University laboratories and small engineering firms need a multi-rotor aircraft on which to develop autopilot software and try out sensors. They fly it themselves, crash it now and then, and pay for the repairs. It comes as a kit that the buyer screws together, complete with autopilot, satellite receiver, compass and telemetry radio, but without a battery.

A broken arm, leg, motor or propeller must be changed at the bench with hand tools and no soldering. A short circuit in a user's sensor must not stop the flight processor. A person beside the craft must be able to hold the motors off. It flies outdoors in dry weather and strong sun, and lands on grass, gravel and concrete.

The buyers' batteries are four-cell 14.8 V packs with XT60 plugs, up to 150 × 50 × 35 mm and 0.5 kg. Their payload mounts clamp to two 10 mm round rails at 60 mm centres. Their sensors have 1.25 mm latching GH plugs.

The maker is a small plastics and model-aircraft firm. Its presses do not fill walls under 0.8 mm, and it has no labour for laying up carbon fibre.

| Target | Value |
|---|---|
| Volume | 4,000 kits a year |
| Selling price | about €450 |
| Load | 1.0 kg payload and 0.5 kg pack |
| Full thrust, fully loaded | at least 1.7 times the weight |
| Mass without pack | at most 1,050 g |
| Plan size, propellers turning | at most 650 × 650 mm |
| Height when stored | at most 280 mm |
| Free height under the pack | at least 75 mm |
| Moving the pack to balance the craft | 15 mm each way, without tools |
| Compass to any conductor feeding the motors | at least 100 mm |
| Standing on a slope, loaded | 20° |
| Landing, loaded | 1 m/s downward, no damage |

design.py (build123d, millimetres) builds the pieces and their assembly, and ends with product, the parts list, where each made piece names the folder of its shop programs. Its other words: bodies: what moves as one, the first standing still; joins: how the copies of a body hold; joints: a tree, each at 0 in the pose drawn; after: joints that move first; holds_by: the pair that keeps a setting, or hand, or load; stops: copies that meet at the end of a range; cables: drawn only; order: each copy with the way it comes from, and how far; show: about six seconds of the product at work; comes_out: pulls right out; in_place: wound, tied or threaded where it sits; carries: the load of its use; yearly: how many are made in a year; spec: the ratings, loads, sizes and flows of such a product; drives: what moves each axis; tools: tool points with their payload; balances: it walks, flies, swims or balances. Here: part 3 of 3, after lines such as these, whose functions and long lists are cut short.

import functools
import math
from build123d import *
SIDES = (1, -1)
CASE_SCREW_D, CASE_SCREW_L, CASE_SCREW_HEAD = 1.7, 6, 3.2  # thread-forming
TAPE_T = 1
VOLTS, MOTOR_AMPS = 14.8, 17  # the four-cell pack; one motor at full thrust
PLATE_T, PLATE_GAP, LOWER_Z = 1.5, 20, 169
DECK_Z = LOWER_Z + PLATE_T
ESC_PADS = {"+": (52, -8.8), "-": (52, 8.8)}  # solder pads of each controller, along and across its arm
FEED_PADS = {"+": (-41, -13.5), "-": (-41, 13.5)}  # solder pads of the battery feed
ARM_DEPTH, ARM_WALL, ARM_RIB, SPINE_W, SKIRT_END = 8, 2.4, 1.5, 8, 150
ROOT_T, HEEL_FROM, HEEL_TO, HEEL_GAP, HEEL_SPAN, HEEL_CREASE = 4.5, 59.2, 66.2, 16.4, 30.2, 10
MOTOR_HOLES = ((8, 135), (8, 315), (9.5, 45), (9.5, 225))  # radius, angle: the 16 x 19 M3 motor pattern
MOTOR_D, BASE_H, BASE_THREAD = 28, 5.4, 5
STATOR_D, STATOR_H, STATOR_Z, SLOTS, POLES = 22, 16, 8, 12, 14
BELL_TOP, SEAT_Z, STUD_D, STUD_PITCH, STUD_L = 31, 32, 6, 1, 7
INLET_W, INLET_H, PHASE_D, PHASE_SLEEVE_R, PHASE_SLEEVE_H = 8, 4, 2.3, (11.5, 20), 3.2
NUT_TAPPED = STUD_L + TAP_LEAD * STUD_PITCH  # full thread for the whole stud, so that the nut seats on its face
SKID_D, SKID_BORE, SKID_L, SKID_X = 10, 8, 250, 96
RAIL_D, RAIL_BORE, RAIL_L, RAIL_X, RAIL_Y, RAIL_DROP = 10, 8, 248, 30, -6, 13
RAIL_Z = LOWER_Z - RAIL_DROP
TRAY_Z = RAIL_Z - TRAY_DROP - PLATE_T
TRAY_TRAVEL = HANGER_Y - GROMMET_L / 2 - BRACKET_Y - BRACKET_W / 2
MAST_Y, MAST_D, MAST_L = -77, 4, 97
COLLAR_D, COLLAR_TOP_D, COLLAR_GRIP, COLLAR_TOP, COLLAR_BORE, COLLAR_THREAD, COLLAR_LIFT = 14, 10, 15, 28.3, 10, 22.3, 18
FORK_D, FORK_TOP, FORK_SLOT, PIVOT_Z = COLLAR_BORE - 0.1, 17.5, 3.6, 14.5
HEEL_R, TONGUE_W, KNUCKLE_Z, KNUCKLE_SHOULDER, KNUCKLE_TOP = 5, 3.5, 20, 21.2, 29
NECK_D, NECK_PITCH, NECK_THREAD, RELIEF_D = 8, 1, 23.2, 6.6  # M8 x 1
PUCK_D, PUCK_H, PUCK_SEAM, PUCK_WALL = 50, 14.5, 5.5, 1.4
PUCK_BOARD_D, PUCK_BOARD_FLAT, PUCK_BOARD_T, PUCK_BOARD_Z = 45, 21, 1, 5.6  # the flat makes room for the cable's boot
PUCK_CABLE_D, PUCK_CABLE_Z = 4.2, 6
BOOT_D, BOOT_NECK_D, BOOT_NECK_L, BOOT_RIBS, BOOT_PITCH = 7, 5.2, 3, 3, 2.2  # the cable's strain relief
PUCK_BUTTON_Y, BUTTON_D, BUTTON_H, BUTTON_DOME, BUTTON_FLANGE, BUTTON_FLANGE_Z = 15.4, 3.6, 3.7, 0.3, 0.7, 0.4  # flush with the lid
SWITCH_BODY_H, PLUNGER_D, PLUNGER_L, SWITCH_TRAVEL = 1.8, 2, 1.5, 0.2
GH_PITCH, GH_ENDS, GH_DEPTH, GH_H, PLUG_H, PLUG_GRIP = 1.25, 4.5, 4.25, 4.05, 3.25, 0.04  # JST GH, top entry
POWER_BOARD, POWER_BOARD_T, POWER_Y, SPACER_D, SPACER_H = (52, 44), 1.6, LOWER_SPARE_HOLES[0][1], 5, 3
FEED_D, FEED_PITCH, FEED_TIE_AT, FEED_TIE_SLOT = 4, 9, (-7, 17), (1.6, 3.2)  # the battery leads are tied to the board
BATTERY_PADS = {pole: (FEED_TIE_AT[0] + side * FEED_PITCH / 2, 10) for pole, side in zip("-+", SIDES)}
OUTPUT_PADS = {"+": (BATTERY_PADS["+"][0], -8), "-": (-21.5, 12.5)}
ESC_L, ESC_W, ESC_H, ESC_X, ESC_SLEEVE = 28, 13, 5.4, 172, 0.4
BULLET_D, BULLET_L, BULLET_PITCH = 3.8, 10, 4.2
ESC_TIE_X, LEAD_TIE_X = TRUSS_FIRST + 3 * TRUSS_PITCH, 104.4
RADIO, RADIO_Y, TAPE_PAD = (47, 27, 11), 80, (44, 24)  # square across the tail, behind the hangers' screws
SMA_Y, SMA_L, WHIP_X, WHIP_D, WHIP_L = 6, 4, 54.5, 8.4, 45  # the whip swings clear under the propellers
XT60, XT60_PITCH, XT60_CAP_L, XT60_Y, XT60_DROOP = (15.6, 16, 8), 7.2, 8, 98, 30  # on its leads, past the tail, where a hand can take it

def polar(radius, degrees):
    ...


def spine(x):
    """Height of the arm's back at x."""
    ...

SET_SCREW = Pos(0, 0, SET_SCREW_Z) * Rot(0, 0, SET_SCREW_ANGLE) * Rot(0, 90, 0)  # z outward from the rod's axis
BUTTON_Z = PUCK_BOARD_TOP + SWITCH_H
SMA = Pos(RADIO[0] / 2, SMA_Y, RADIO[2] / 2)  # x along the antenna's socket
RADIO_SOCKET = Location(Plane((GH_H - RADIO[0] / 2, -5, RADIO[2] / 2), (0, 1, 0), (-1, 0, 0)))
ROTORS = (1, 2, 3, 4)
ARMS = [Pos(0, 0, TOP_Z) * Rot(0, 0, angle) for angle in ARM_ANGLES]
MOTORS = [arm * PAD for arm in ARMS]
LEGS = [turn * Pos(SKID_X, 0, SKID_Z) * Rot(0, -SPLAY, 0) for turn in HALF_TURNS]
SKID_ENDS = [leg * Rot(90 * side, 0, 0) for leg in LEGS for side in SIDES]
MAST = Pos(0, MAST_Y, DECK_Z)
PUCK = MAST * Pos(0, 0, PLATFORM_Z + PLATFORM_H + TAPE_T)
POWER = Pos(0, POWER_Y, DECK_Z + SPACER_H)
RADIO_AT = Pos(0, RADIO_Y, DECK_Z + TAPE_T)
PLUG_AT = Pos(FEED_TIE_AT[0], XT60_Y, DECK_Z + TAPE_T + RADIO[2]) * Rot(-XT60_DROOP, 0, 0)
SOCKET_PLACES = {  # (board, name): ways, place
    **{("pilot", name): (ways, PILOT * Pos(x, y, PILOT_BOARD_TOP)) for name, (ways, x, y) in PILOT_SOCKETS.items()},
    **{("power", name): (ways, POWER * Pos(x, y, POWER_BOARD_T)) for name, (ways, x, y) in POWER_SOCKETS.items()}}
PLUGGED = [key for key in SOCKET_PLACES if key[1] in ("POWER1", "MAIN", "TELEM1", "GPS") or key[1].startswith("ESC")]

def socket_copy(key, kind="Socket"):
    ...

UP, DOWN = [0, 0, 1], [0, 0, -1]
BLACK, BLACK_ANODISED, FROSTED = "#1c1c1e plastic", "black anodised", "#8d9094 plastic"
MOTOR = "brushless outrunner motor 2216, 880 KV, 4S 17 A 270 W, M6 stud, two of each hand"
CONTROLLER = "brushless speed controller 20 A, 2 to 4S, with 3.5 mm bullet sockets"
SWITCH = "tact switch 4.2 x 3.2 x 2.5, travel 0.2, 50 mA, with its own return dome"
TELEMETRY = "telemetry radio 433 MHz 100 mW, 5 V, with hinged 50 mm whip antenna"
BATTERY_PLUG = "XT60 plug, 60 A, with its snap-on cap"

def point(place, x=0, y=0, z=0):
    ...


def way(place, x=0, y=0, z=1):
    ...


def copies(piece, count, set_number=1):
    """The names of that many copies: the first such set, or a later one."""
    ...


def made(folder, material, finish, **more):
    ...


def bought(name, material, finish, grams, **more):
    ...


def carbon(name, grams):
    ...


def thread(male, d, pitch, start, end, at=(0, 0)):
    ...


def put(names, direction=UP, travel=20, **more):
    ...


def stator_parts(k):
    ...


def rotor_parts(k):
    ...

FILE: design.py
def propeller_parts(k):
    return [f"Propeller CCW-{k}", f"Propeller nut RH-{k}"] if k < 3 else [f"Propeller CW-{k - 2}", f"Propeller nut LH-{k - 2}"]


def board_sockets(board, kind="Socket"):
    return [socket_copy(key, kind) for key in (PLUGGED if kind == "Plug" else SOCKET_PLACES) if key[0] == board]


def arm_steps(k):
    axis = way(MOTORS[k - 1])
    under = [-v for v in axis]
    return [
        {"group": f"arm {k}", "steps": [
            {"put": [f"Arm rod-{k}"]}, put(f"Arm-{k}"), put(copies("Root insert", 3, k)), put(copies("Heel insert", 2, k), DOWN),
            put([*stator_parts(k), *rotor_parts(k)], axis), put(copies("Motor screw", 4, k), under)]},
        put(f"@arm {k}", UP, 40), put(copies("Heel screw", 2, k), DOWN, 8),
        put([f"ESC sleeve-{k}", f"ESC board-{k}"], under), {"put": [f"ESC tie-{k}", f"Lead tie-{k}"], "in_place": "tied"}]


def gear_steps(k):
    leg = LEGS[k - 1]
    inward, outward = way(leg, -1, 0, 0), way(leg, 1, 0, 0)
    ends = [way(end) for end in SKID_ENDS[2 * k - 2:2 * k]]
    return [
        {"group": f"gear {k}", "steps": [
            {"put": [f"Tee outer-{k}"]}, put([*copies("Lug nut", 2, k), f"Tee nut-{k}"], outward), put([f"Skid-{k}", f"Leg-{k}"], inward), put(f"Tee inner-{k}", inward),
            put([*copies("Lug screw", 2, k), f"Tee bolt-{k}"], inward, 25),
            *(put(name, end, SKID_L / 2) for name, end in zip(copies("Skid sleeve", 2, k), ends)), *(put(name, end) for name, end in zip(copies("Skid cap", 2, k), ends)),
            put(f"Leg socket-{k}", way(leg), 25), put(copies("Socket insert", 4, k)), put(f"Socket nut-{k}", way(leg, 0, -1, 0)), put(f"Socket bolt-{k}", way(leg, 0, 1, 0), 30)]},
        put(f"@gear {k}", DOWN), put(copies("Socket screw", 4, k))]


def lead(d, finish, points, start=None, end=None, on_mast=0):
    """A cable through points; each heading is midway between those of the legs before and after the point. on_mast: so many of the first points fold with the mast."""
    spots = [Vector(*p) for p in points]
    legs = [(b - a).normalized() for a, b in zip(spots, spots[1:])]
    heads = [Vector(*start) if start else legs[0], *(a + b for a, b in zip(legs, legs[1:])), Vector(*end) if end else legs[-1]]
    bodies = ["mast"] * on_mast + ["frame"] * len(spots)
    return {"d": d, "finish": finish, "through": [[body, [round(v, 2) for v in p], [round(v, 3) for v in h.normalized()]] for body, p, h in zip(bodies, spots, heads)]}


WIRE = {"+": "#d0202a rubber", "-": "black rubber"}


def arm_leads(k):
    """Three phases from the motor through the last window of the truss; supply and signal from the controller through the heel."""
    arm = ARMS[k - 1]
    at = lambda x, y, z: point(arm, x, y, spine(x) + z)
    side = 1 if arm.position.X + way(arm, 1, 0, 0)[0] < 0 else -1
    esc_z, esc_in, esc_out = -ARM_DEPTH - ESC_H / 2, ESC_X - ESC_L / 2 + 1, ESC_X + ESC_L / 2 + BULLET_L + 1.2
    leads = []
    for n, finish in zip((-1, 0, 1), (WIRE["+"], WIRE["-"], "#2f7fe0 rubber")):
        sleeved = [point(MOTORS[k - 1], -r, side * PHASE_D * n, INLET_H - PHASE_SLEEVE_H / 2) for r in (PHASE_SLEEVE_R[0] - 0.5, PHASE_SLEEVE_R[1] - 3, PHASE_SLEEVE_R[1] + 0.5)]
        points = [*sleeved, at(213.5 + 1.5 * n, side * (3.4 + 2.2 * n), 2.6 - 0.6 * n),
                  at(209 + 2.3 * n, side * (8.3 + 0.7 * n), -3.5), at(204.5 + n, side * (5.2 + 2.4 * n), -10.8), at(esc_out, side * BULLET_PITCH * n, esc_z)]
        leads.append(lead(PHASE_D, finish, points))
    for pole, (x, y) in ESC_PADS.items():
        s = math.copysign(1, y)
        leads.append(lead(2.4, WIRE[pole], [at(esc_in, 3.5 * s, esc_z), at(130, 3.1 * s, -10), at(LEAD_TIE_X, 2.8 * s, -9.5), at(82, 4 * s, -15.5), at(HEEL_FROM + 3, 5 * s, -16), at(x, y, 1.2 - PLATE_GAP)]))
    deck = ([(-22, -20, 6), (-6, -10, 7), (4, 0, 15), (7, 6, 16)], [(33, 31, 7), (28, 20, 13.5), (24, 12.5, 16)],
            [(30, -34, 5), (19, -33, 6), (13, -18, 8), (11, -3, 14.5), (13.5, 5.5, 16.5)], [(-32, 32, 10.5), (-18, 22, 12), (-7, 14, 15), (-1.5, 10.5, 16)])[k - 1]
    for n, finish in zip((-1, 1), ("white rubber", WIRE["-"])):
        across = Vector(way(arm, 0, 1, 0)) * 0.6 * n
        points = [at(esc_in, 0.6 * n, esc_z), at(LEAD_TIE_X, 0.6 * n, -9.5), at(HEEL_FROM + 3, 0.6 * n, -13), *(Vector(x, y, DECK_Z + z) + across for x, y, z in deck)]
        leads.append(lead(1, finish, [*points, plug_top("power", f"ESC{k}", n * GH_PITCH / 2)], end=DOWN))
    return leads


def plug_top(board, name, x=0):
    return point(SOCKET_PLACES[board, name][1], x, 0, GH_H + PLUG_H)


def data_lead(start, points, end, end_way=DOWN):
    """The black wires of a lead as one bundle, and its red wire beside them"""
    return [lead(d, WIRE[pole], [[p[0] + shift, p[1] + (shift / 2 if 0 < n <= len(points) else 0), p[2]] for n, p in enumerate((start, *points, end))], UP, end_way)
            for d, pole, shift in ((2, "-", 0), (1.1, "+", 1.7))]


def centre_leads():
    leads = []
    lying, over_radio = POWER_BOARD_T + FEED_D / 2, DECK_Z + TAPE_T + RADIO[2] + FEED_D / 2
    for pole, side in zip("-+", SIDES):
        (x, y), cup = BATTERY_PADS[pole], FEED_TIE_AT[0] + side * XT60_PITCH / 2
        run = [point(POWER, x, v, lying) for v in (y, FEED_TIE_AT[1] - 1, FEED_TIE_AT[1] + 1)]
        run += [(cup, v, over_radio) for v in (56, 58, XT60_Y - 10, XT60_Y - 8)]
        leads.append(lead(FEED_D, WIRE[pole], [*run, *(point(PLUG_AT, side * XT60_PITCH / 2, v) for v in (0, XT60_CAP_L))]))
        over = [(-25, 9.5, DECK_Z + 7), (-35.5, 0.5, DECK_Z + 5.5)] if pole == "+" else [(-33.5, 24, DECK_Z + 6)]
        leads.append(lead(FEED_D, WIRE[pole], [point(POWER, *OUTPUT_PADS[pole], lying), *over, (*FEED_PADS[pole], DECK_Z + FEED_D / 2)]))
    leads += data_lead(plug_top("power", "POWER1"), [(19, -3.5, 187.5), (21, -15, 183.5), (27, -29, 183), (32, -36.5, 191), (34.5, -36, 202), (29, -34.5, 212), (20, -34, 216)],
                       plug_top("pilot", "POWER1"))
    leads += data_lead(plug_top("power", "MAIN"), [(10, 22, 187.5), (13, 36, 185.5), (17, 50, 186), (21, 55.5, 196), (20.5, 47, 209), (15, 40, 215.5)], plug_top("pilot", "MAIN"))
    radio = RADIO_AT * RADIO_SOCKET
    leads += data_lead(plug_top("pilot", "TELEM1"), [(-7, -2, 217), (-22, -1, 212), (-36, -1, 204), (-42.8, 0, 192), (-39, 8, 183.5), (-31, 27, 183.5), (-23, 50, 183), (-28, 62, 180.5), (-36, 69, 178)],
                       point(radio, z=GH_H + PLUG_H), way(radio, z=-1))
    boot = [point(PUCK, 0, y, PUCK_CABLE_Z) for y in (PUCK_BOARD_FLAT + 0.3, PUCK_D / 2 + 4, PUCK_D / 2 + BOOT_RIBS * BOOT_PITCH)]
    loop = [(0, -39, 297), (0.3, -33, 292), (1, -29.5, 282), (3, -29.5, 266), (6.5, -38, 244), (6.5, -50, 229), (4, -62, 215.5), (-3, -69.5, 206), (-13, -72.5, 200), (-23, -69.5, 197.5),
            (-31, -59, 199), (-34, -46, 204), (-34, -30, 208.5), (-31, -10, 213), (-25, 10, 215.5), (-13, 25, 216)]
    leads.append(lead(PUCK_CABLE_D, "#1a1a1a rubber", [*boot, *loop, plug_top("pilot", "GPS")], [0, 1, 0], [0.8, 0, -0.6], len(boot)))
    return leads


MAST_PARTS = ["Mast knuckle-1", "Mast rod-1", "Mast platform-1", "Platform screw-1",
              "Puck tape-1", "Puck base-1", "Puck lid-1", "Cable boot-1", "Puck board-1", "Patch antenna-1", "Safety switch-1", *copies("Light guide", 2), *copies("Puck screw", 3)]
TRAY_PARTS = ["Battery tray-1", *copies("Tray bracket", 2), *copies("Bracket insert", 4), *copies("Clip pad", 4), *copies("Tray screw", 4), *copies("Grip strip", 2), "Battery strap-1", *copies("Tray tie", 2)]
CASE_SCREW = bought("thread-forming screw for plastics 1.7 x 6, pan head", "steel", "blackened steel", 0.12, threads=[thread(True, CASE_SCREW_D, -0.6, 0, -CASE_SCREW_L)])
spin = lambda turns: {f"rotor {k}": 360 * t * (1 if k < 3 else -1) for k, t in zip(ROTORS, turns)}

product = {
    "name": "Development quadcopter",
    "yearly": 4000,
    "pieces": {
        "Lower plate": made("lower_plate", "FR4", BLACK),
        "Top plate": made("top_plate", "FR4", BLACK),
        "Battery tray": made("battery_tray", "FR4", BLACK),
        "Arm": made("arm", "PA6-GF30", BLACK),
        "Propeller CCW": made("propeller_ccw", "PA6-GF30", "#545456 plastic"),
        "Propeller CW": made("propeller_cw", "PA6-GF30", "#545456 plastic"),
        "Propeller nut RH": made("propeller_nut_rh", "aluminium 6061-T6", "clear anodised aluminium", threads=[thread(False, STUD_D, STUD_PITCH, 0, NUT_TAPPED)]),
        "Propeller nut LH": made("propeller_nut_lh", "aluminium 6061-T6", BLACK_ANODISED, threads=[thread(False, STUD_D, STUD_PITCH, 0, NUT_TAPPED)]),
        "Skid sleeve": made("skid_sleeve", "foam", "black foam"),
        "Skid cap": made("skid_cap", "rubber EPDM", "#303034 rubber"),
        "Tee inner": made("tee_inner", "PA6-GF30", BLACK),
        "Tee outer": made("tee_outer", "PA6-GF30", BLACK),
        "Leg socket": made("leg_socket", "PA6-GF30", BLACK),
        "Rail hanger": made("rail_hanger", "PA6-GF30", BLACK),
        "Grommet": made("grommet", "rubber EPDM", "black rubber"),
        "Tray bracket": made("tray_bracket", "PA6", BLACK),
        "Mast foot": made("mast_foot", "aluminium 6061-T6", BLACK_ANODISED),
        "Mast knuckle": made("mast_knuckle", "aluminium 6061-T6", BLACK_ANODISED, threads=[thread(True, NECK_D, NECK_PITCH, NECK_THREAD, KNUCKLE_TOP)]),
        "Mast collar": made("mast_collar", "aluminium 6061-T6", BLACK_ANODISED, threads=[thread(False, NECK_D, NECK_PITCH, COLLAR_THREAD, COLLAR_TOP)]),
        "Mast platform": made("mast_platform", "aluminium 6061-T6", BLACK_ANODISED),
        "Puck base": made("puck_base", "ASA", BLACK),
        "Puck lid": made("puck_lid", "ASA", BLACK),
        "Light guide": made("light_guide", "PC", FROSTED),
        "Safety button": made("safety_button", "PC", FROSTED),
        "Puck board": made("puck_board", "FR4", "green plastic"),
        "Autopilot base": made("autopilot_base", "PC-ABS", BLACK),
        "Autopilot cover": made("autopilot_cover", "PC-ABS", BLACK),
        "Autopilot board": made("autopilot_board", "FR4", "green plastic"),
        "Power board": made("power_board", "FR4", BLACK),
        "Arm rod": carbon("pultruded carbon fibre rod 5 x 143", 4.4),
        "Mast rod": carbon(f"pultruded carbon fibre rod {MAST_D} x {MAST_L}", 1.9),
        "Leg": carbon("carbon fibre tube 16 x 14 x 150, cross-drilled", 11),
        "Skid": carbon("carbon fibre tube 10 x 8 x 250", 11),
        "Rail": carbon("carbon fibre tube 10 x 8 x 248", 11),
        "Motor base": bought(MOTOR, "aluminium 7075", BLACK_ANODISED, 7.6, threads=[thread(False, 3, 0.5, 0, BASE_THREAD, polar(*hole)) for hole in MOTOR_HOLES]),
        "Phase sleeve": bought(MOTOR, "polyolefin", BLACK, 0.1),
        "Stator core": bought(MOTOR, "electrical steel", "#5d6b5a paint", 14),
        "Stator winding": bought(MOTOR, "copper", "copper", 9.5),
        "Bearing outer ring": bought(MOTOR, "bearing steel", "steel", 0.7),
        "Bearing inner ring": bought(MOTOR, "bearing steel", "steel", 0.3),
        "Motor shaft": bought(MOTOR, "hardened steel", "steel", 5, threads=[thread(True, STUD_D, STUD_PITCH, SEAT_Z, SEAT_Z + STUD_L)]),
        "Shaft clip": bought(MOTOR, "spring steel", "blackened steel", 0.05),
        "Flux ring": bought(MOTOR, "steel", "#101012 paint", 12.5),
        "Magnet ring": bought(MOTOR, "neodymium", "nickel", 9.5),
        "Motor bell": bought(MOTOR, "aluminium 7075", BLACK_ANODISED, 4.1),
        "ESC sleeve": bought(CONTROLLER, "polyolefin", BLACK, 0.5),
        "ESC board": bought(CONTROLLER, "populated board", "#202428 plastic", 7),
        "Radio": bought(TELEMETRY, "cased board", "#55565a plastic", 14),
        "Radio whip": bought(TELEMETRY, "TPE", BLACK, 6),
        "Patch antenna": bought("ceramic GNSS patch antenna 25 x 25 x 4", "ceramic", "#c8b89a plastic", 9.5),
        "Safety switch": bought(SWITCH, "PA6", "steel", 0.08),
        "Switch plunger": bought(SWITCH, "PA6", BLACK, 0.01),
        **{f"Socket {ways} way": bought(f"JST GH socket BM{ways:02d}B-GHS-TBT, 1 A", "PA6", "#eeeadf plastic", 0.04 * ways) for ways in (2, 4, 6, 10)},
        **{f"Plug {ways} way": bought(f"JST GH plug GHR-{ways:02d}V-S, 1 A", "PBT", "white plastic", 0.03 * ways) for ways in (2, 6, 10)},
        "Radio plug": bought("JST GH plug GHR-06V-S, 1 A", "PBT", "white plastic", 0.18),
        "Battery plug": bought(BATTERY_PLUG, "PA6", "#f2b01e plastic", 3.5),
        "Plug cap": bought(BATTERY_PLUG, "PA6", "#55565a plastic", 0.5),
        "Power spacer": bought("round spacer M2.5 x 3, bore 2.7, outside 5, nylon", "pa6", "natural white nylon", 0.048),
        "Battery strap": bought("hook-and-loop battery strap 20 x 250 with buckle", "webbing", "black fabric", 6, flexible=True),
        "Tray tie": bought("releasable cable tie 7.6 x 250, nylon, 220 N", "pa66", BLACK, 2.5, flexible=True),
        "Cable boot": bought("ribbed strain relief, moulded onto the ten-wire cable 4.2", "TPE", "#1a1a1a rubber", 0.15),
        "Grip strip": bought("self-adhesive non-slip rubber strip 30 x 10 x 2", "rubber", "black rubber", 0.7),
        "Clip pad": bought("rubber bumper 4 x 8 x 3 with bevelled ends, 40 Shore A", "rubber", "black rubber", 0.1),
        "Foam pad": bought("double-sided damping foam pad 14 x 14 x 4", "foam", "black foam", 0.15),
        "Tape pad": bought("double-sided foam tape 44 x 24 x 1", "foam", "black foam", 0.6),
        "Puck tape": bought("double-sided foam tape disc 26 x 1", "foam", "black foam", 0.3),
        **{name: bought("cable tie 2.5 x 100, nylon, 80 N", "pa66", BLACK, 0.3, flexible=True) for name in ("ESC tie", "Lead tie", "Feed tie")},
        # Screws go into inserts and motors with medium threadlocker; all nuts are self-locking.
        **{name: {"bought": "INSERT M2.5x4"} for name in ("Root insert", "Heel insert", "Hanger insert", "Bracket insert")},
        **{name: {"bought": "ISO4762 M2.5x6", "finish": "stainless steel"} for name in ("Root screw", "Heel screw", "Hanger screw")},
        **{name: {"bought": "ISO10511 M2.5"} for name in ("Lug nut", "Tee nut", "Socket nut", "Foot nut", "Power nut")},
        "Socket insert": {"bought": "INSERT M3x4"},
        "Socket screw": {"bought": "ISO4762 M3x6", "finish": "stainless steel"},
        "Motor screw": {"bought": "ISO4762 M3x8", "finish": "stainless steel"},
        **{name: {"bought": "ISO4762 M2.5x10", "finish": "blackened steel"} for name in ("Lug screw", "Power screw")},
        "Tee bolt": {"bought": "ISO4762 M2.5x18", "finish": "blackened steel"},
        "Socket bolt": {"bought": "ISO4762 M2.5x25", "finish": "blackened steel"},
        "Tray screw": {"bought": "ISO7380 M2.5x6", "finish": "blackened steel"},
        "Foot screw": {"bought": "ISO7380 M2.5x8", "finish": "stainless steel"},
        "Platform screw": {"bought": "ISO4026 M2.5x3", "finish": "stainless steel"},
        "Pivot pin": {"bought": "ISO2338 2x8"},
        "Puck screw": CASE_SCREW,
        "Autopilot screw": CASE_SCREW,
    },
    "bodies": {
        "frame": ["Lower plate-1"],
        **{f"rotor {k}": [*rotor_parts(k), *propeller_parts(k)] for k in ROTORS},
        "tray": TRAY_PARTS,
        "mast": MAST_PARTS,
        "collar": ["Mast collar-1"],
        "button": ["Switch plunger-1", "Safety button-1"],  # the button only rests on the plunger
        "whip": ["Radio whip-1"],
    },
    "joins": [
        *([f"Arm-{k}", f"Arm rod-{k}", "overmould"] for k in ROTORS),
        *([*propeller_parts(k), "overmould"] for k in ROTORS),
        *([name, f"Arm-{k}", "press"] for k in ROTORS for name in (*copies("Root insert", 3, k), *copies("Heel insert", 2, k))),
        *([f"{tie}-{k}", f"{part}-{k}", "tie"] for k in ROTORS for tie, part in (("ESC tie", "Arm"), ("ESC tie", "ESC sleeve"), ("Lead tie", "Arm"))),
        *([name, f"Skid-{k}", "press"] for k in (1, 2) for name in (*copies("Skid sleeve", 2, k), *copies("Skid cap", 2, k))),
        *([name, f"Leg socket-{k}", "press"] for k in (1, 2) for name in copies("Socket insert", 4, k)),
        *([name, f"Rail hanger-{k}", "press"] for k in (1, 2, 3, 4) for name in copies("Hanger insert", 2, k)),
        *([f"Grommet-{k}", f"Rail hanger-{k}", "snap"] for k in (1, 2, 3, 4)),
        *([f"Grommet-{k}", f"Rail-{rail}", "press"] for k, rail in zip((1, 2, 3, 4), (1, 2, 2, 1))),
        *([name, f"Tray bracket-{k}", "press"] for k in (1, 2) for name in copies("Bracket insert", 2, k)),
        *([name, f"Tray bracket-{k}", "glue"] for k in (1, 2) for name in copies("Clip pad", 2, k)),
        *([name, "Battery tray-1", "glue"] for name in copies("Grip strip", 2)),
        ["Battery strap-1", "Battery tray-1", "tie"], ["Feed tie-1", "Power board-1", "tie"],
        *([name, "Battery tray-1", "tie"] for name in copies("Tray tie", 2)),
        ["Pivot pin-1", "Mast foot-1", "press"],
        ["Mast rod-1", "Mast knuckle-1", "glue"],
        ["Puck tape-1", "Mast platform-1", "glue"], ["Puck tape-1", "Puck base-1", "glue"],
        *([name, "Puck lid-1", "glue"] for name in copies("Light guide", 2)),
        ["Patch antenna-1", "Puck board-1", "solder"], ["Safety switch-1", "Puck board-1", "solder"],  # the antenna also sits on its own adhesive film
        *([pad, part, "glue"] for pad in copies("Foam pad", 4) for part in ("Top plate-1", "Autopilot base-1")),
        ["Tape pad-1", "Lower plate-1", "glue"], ["Tape pad-1", "Radio-1", "glue"],
        *([name, board, "solder"] for key, board in (("pilot", "Autopilot board-1"), ("power", "Power board-1")) for name in board_sockets(key)),
        *([socket_copy(key, "Plug"), socket_copy(key), "press"] for key in PLUGGED), ["Radio plug-1", "Radio-1", "press"],  # each plug has a latch
    ],
    "joints": [
        *({"name": f"rotor {k}", "type": "hinge", "on": "frame", "moves": f"rotor {k}", "at": point(MOTORS[k - 1], z=STATOR_Z), "axis": way(MOTORS[k - 1])} for k in ROTORS),
        {"name": "tray", "type": "slide", "on": "frame", "moves": "tray", "at": [RAIL_X, 0, RAIL_Z], "axis": [0, 1, 0], "range": [-TRAY_TRAVEL, TRAY_TRAVEL], "holds_by": ["Clip pad-1", "Rail-1"]},
        {"name": "mast", "type": "hinge", "on": "frame", "moves": "mast", "at": point(MAST, z=PIVOT_Z), "axis": [1, 0, 0], "range": [0, 90],
         "after": {"collar": 360 * COLLAR_LIFT / NECK_PITCH}, "holds_by": ["Mast collar-1", "Mast foot-1"]},
        {"name": "collar", "type": "screw", "on": "mast", "moves": "collar", "at": point(MAST, z=NECK_THREAD), "axis": UP, "pitch": NECK_PITCH, "range": [0, 360 * COLLAR_LIFT / NECK_PITCH], "comes_out": True},
        {"name": "button", "type": "slide", "on": "mast", "moves": "button", "at": point(PUCK, 0, PUCK_BUTTON_Y, BUTTON_Z), "axis": DOWN, "range": [0, SWITCH_TRAVEL],
         "holds_by": ["Safety switch-1", "Switch plunger-1"]},
        {"name": "whip", "type": "hinge", "on": "frame", "moves": "whip", "at": point(RADIO_AT * SMA, SMA_L), "axis": way(RADIO_AT, 1, 0, 0), "range": [0, 180],
         "holds_by": ["Radio-1", "Radio whip-1"]},
    ],
    "stops": [
        {"joint": "tray", "at": TRAY_TRAVEL, "between": ["Tray bracket-1", "Grommet-1"]},
        {"joint": "tray", "at": -TRAY_TRAVEL, "between": ["Tray bracket-2", "Grommet-3"]},
        {"joint": "mast", "at": 90, "between": ["Mast knuckle-1", "Mast foot-1"]},
    ],
    # 880 rpm/V gives 0.0109 N m/A: 11 A steadily, 17 A at most; 9,800 rpm under load, for 12 N of thrust. Hovering with the full payload takes 0.085 N m.
    "drives": [{"joint": f"rotor {k}", "by": [f"Stator core-{k}", f"Magnet ring-{k}"], "rated": 0.12, "peak": 0.18, "speed": 9800 * 6, "brake": False} for k in ROTORS],
    "tools": [{"on": "Battery tray-1", "at": [0, 0, TRAY_Z], "payload_kg": 1.5}],  # 1 kg and the 0.5 kg pack
    "balances": True,
    # Battery rail: the user's 4S pack, 14.8 V, held to 60 A by a setting of the autopilot; full thrust would take 68 A. XT60 plug, 12 AWG leads to the power board, its 0.33 milliohm shunt,
    #   12 AWG leads to the lower plate, whose copper feeds four 20 A controllers by 18 AWG leads.
    #   This rail has no fuse yet. Before release it must get one close behind the plug, which carries 68 A indefinitely and blows only on a dead short. The autopilot watches current and voltage, and lands it when the pack runs low.
    # Motors 1 to 4, 17 A at most: each has its controller under the arm and three 18 AWG phase leads with bullet plugs. No brakes or encoders: position comes from back-EMF.
    # 5.2 V rail, 3 A: the power board's step-down converter, by a six-wire lead that also carries the current and voltage signals, to POWER1. POWER2 is free on both boards, for a second lead.
    #   The 3 A fuse at its input only guards against a failed converter. In the autopilot four resettable fuses, each for 0.5 A behind a limiting resistor, feed the puck (ten-wire cable at GPS, 0.15 A),
    #   the radios (six-wire lead at TELEM1, 0.1 A), the pilot's receiver and the other ports, so that a short outside leaves the processors and the other three running.
    # 3.3 V rails: on the autopilot a regulator each for the flight processor, the output processor, the sensors and the card; one in the puck (receiver, compass, lights).
    # Throttle signals: MAIN outputs 1 to 4 by a ten-wire lead to the power board, where each controller's white and black wire is plugged in.
    # Stop: the puck's safety button, by its cable to the output processor, holds all four throttle signals off. Pulling the XT60 isolates the craft.
    "cables": [*(cable for k in ROTORS for cable in arm_leads(k)), *centre_leads()],
    "order": [
        {"put": ["Lower plate-1"]},
        *gear_steps(1), *gear_steps(2),
        *({"group": f"hanger {k}", "steps": [{"put": [f"Rail hanger-{k}"]}, put(copies("Hanger insert", 2, k)), put(f"Grommet-{k}", [0, 1, 0])]} for k in (1, 2, 3, 4)),
        *(step for k in (1, 2, 3, 4) for step in (put(f"@hanger {k}", DOWN), put([f"Hanger screw-{k}", f"Hanger screw-{k + 4}"]))),
        *({"group": f"bracket {k}", "steps": [{"put": [f"Tray bracket-{k}"]}, put(copies("Bracket insert", 2, k), DOWN), put(copies("Clip pad", 2, k), [0, 1, 0])]} for k in (1, 2)),
        {"group": "tray", "steps": [{"put": ["Battery tray-1"]}, put("@bracket 1"), put("@bracket 2"), put(copies("Tray screw", 4), DOWN),
                                    put(copies("Grip strip", 2), DOWN), {"put": ["Battery strap-1"], "in_place": "threaded"}]},
        # All heavy leads are soldered on the bench, to the bare plate and the loose power board; the arms' open heels then go over the controllers' leads.
        {"group": "power", "steps": [{"put": ["Power board-1"]}, put(board_sockets("power")), {"put": ["Feed tie-1"], "in_place": "tied"}]},
        put(copies("Power spacer", 4)), put("@power"), put(copies("Power screw", 4)), put(copies("Power nut", 4), DOWN, 10),
        *(step for k in ROTORS for step in arm_steps(k)),
        put(board_sockets("power", "Plug")),
        put("Top plate-1"), put(copies("Root screw", 12)),
        {"group": "autopilot", "steps": [{"put": ["Autopilot board-1"]}, put(board_sockets("pilot")), put("Autopilot cover-1"), put("Autopilot base-1", DOWN), put(copies("Autopilot screw", 4), DOWN)]},
        put(copies("Foam pad", 4)), put("@autopilot"), put(board_sockets("pilot", "Plug")),
        put("Tape pad-1"), put(["Radio-1", "Radio whip-1"], [0, 1, 0.3], 60), put("Radio plug-1", way(RADIO_AT * RADIO_SOCKET), 5), put(["Battery plug-1", "Plug cap-1"]),
        put("Mast foot-1"), put(copies("Foot screw", 4)), put(copies("Foot nut", 4), DOWN, 10),
        put("@tray", DOWN, 60), put(copies("Rail", 2), [0, -1, 0], RAIL_L), {"put": copies("Tray tie", 2), "in_place": "tied"},
        put("Mast knuckle-1"), put("Pivot pin-1", [1, 0, 0], 12), put("Mast collar-1", UP, 30), put("Mast rod-1"), put("Mast platform-1"), put("Platform screw-1", way(SET_SCREW), 15),
        {"group": "puck lid", "steps": [{"put": ["Puck lid-1"]}, put(copies("Light guide", 2))]},
        {"group": "puck", "steps": [{"put": ["Puck board-1"]}, put("Patch antenna-1"), put(["Safety switch-1", "Switch plunger-1"]), put("Safety button-1"), put("@puck lid"),
                                    put("Cable boot-1", DOWN), put("Puck base-1", DOWN), put(copies("Puck screw", 3), DOWN)]},
        put("Puck tape-1"), put("@puck"),
        *({"group": f"propeller {k}", "steps": [{"put": propeller_parts(k)[1:]}, put(propeller_parts(k)[0], way(MOTORS[k - 1]))]} for k in ROTORS),
        *(put(f"@propeller {k}", way(MOTORS[k - 1])) for k in ROTORS),
    ],
    "show": [
        {"move": {"tray": 15}, "seconds": 0.6}, {"move": {"tray": 0}, "seconds": 0.6},  # the pack is shifted for balance
        {"move": spin((1, 1, 1, 1)), "seconds": 1.2, "steady": True},  # idle
        {"move": spin((5, 5, 5, 5)), "seconds": 2, "steady": True},  # climb
        {"move": spin((10, 10, 8, 8)), "seconds": 1.8, "steady": True},  # yaw
    ],
    "carries": [{"on": ["Battery tray-1"], "newtons": 15}],
    "spec": {"grams": 935, "volts": VOLTS},
}
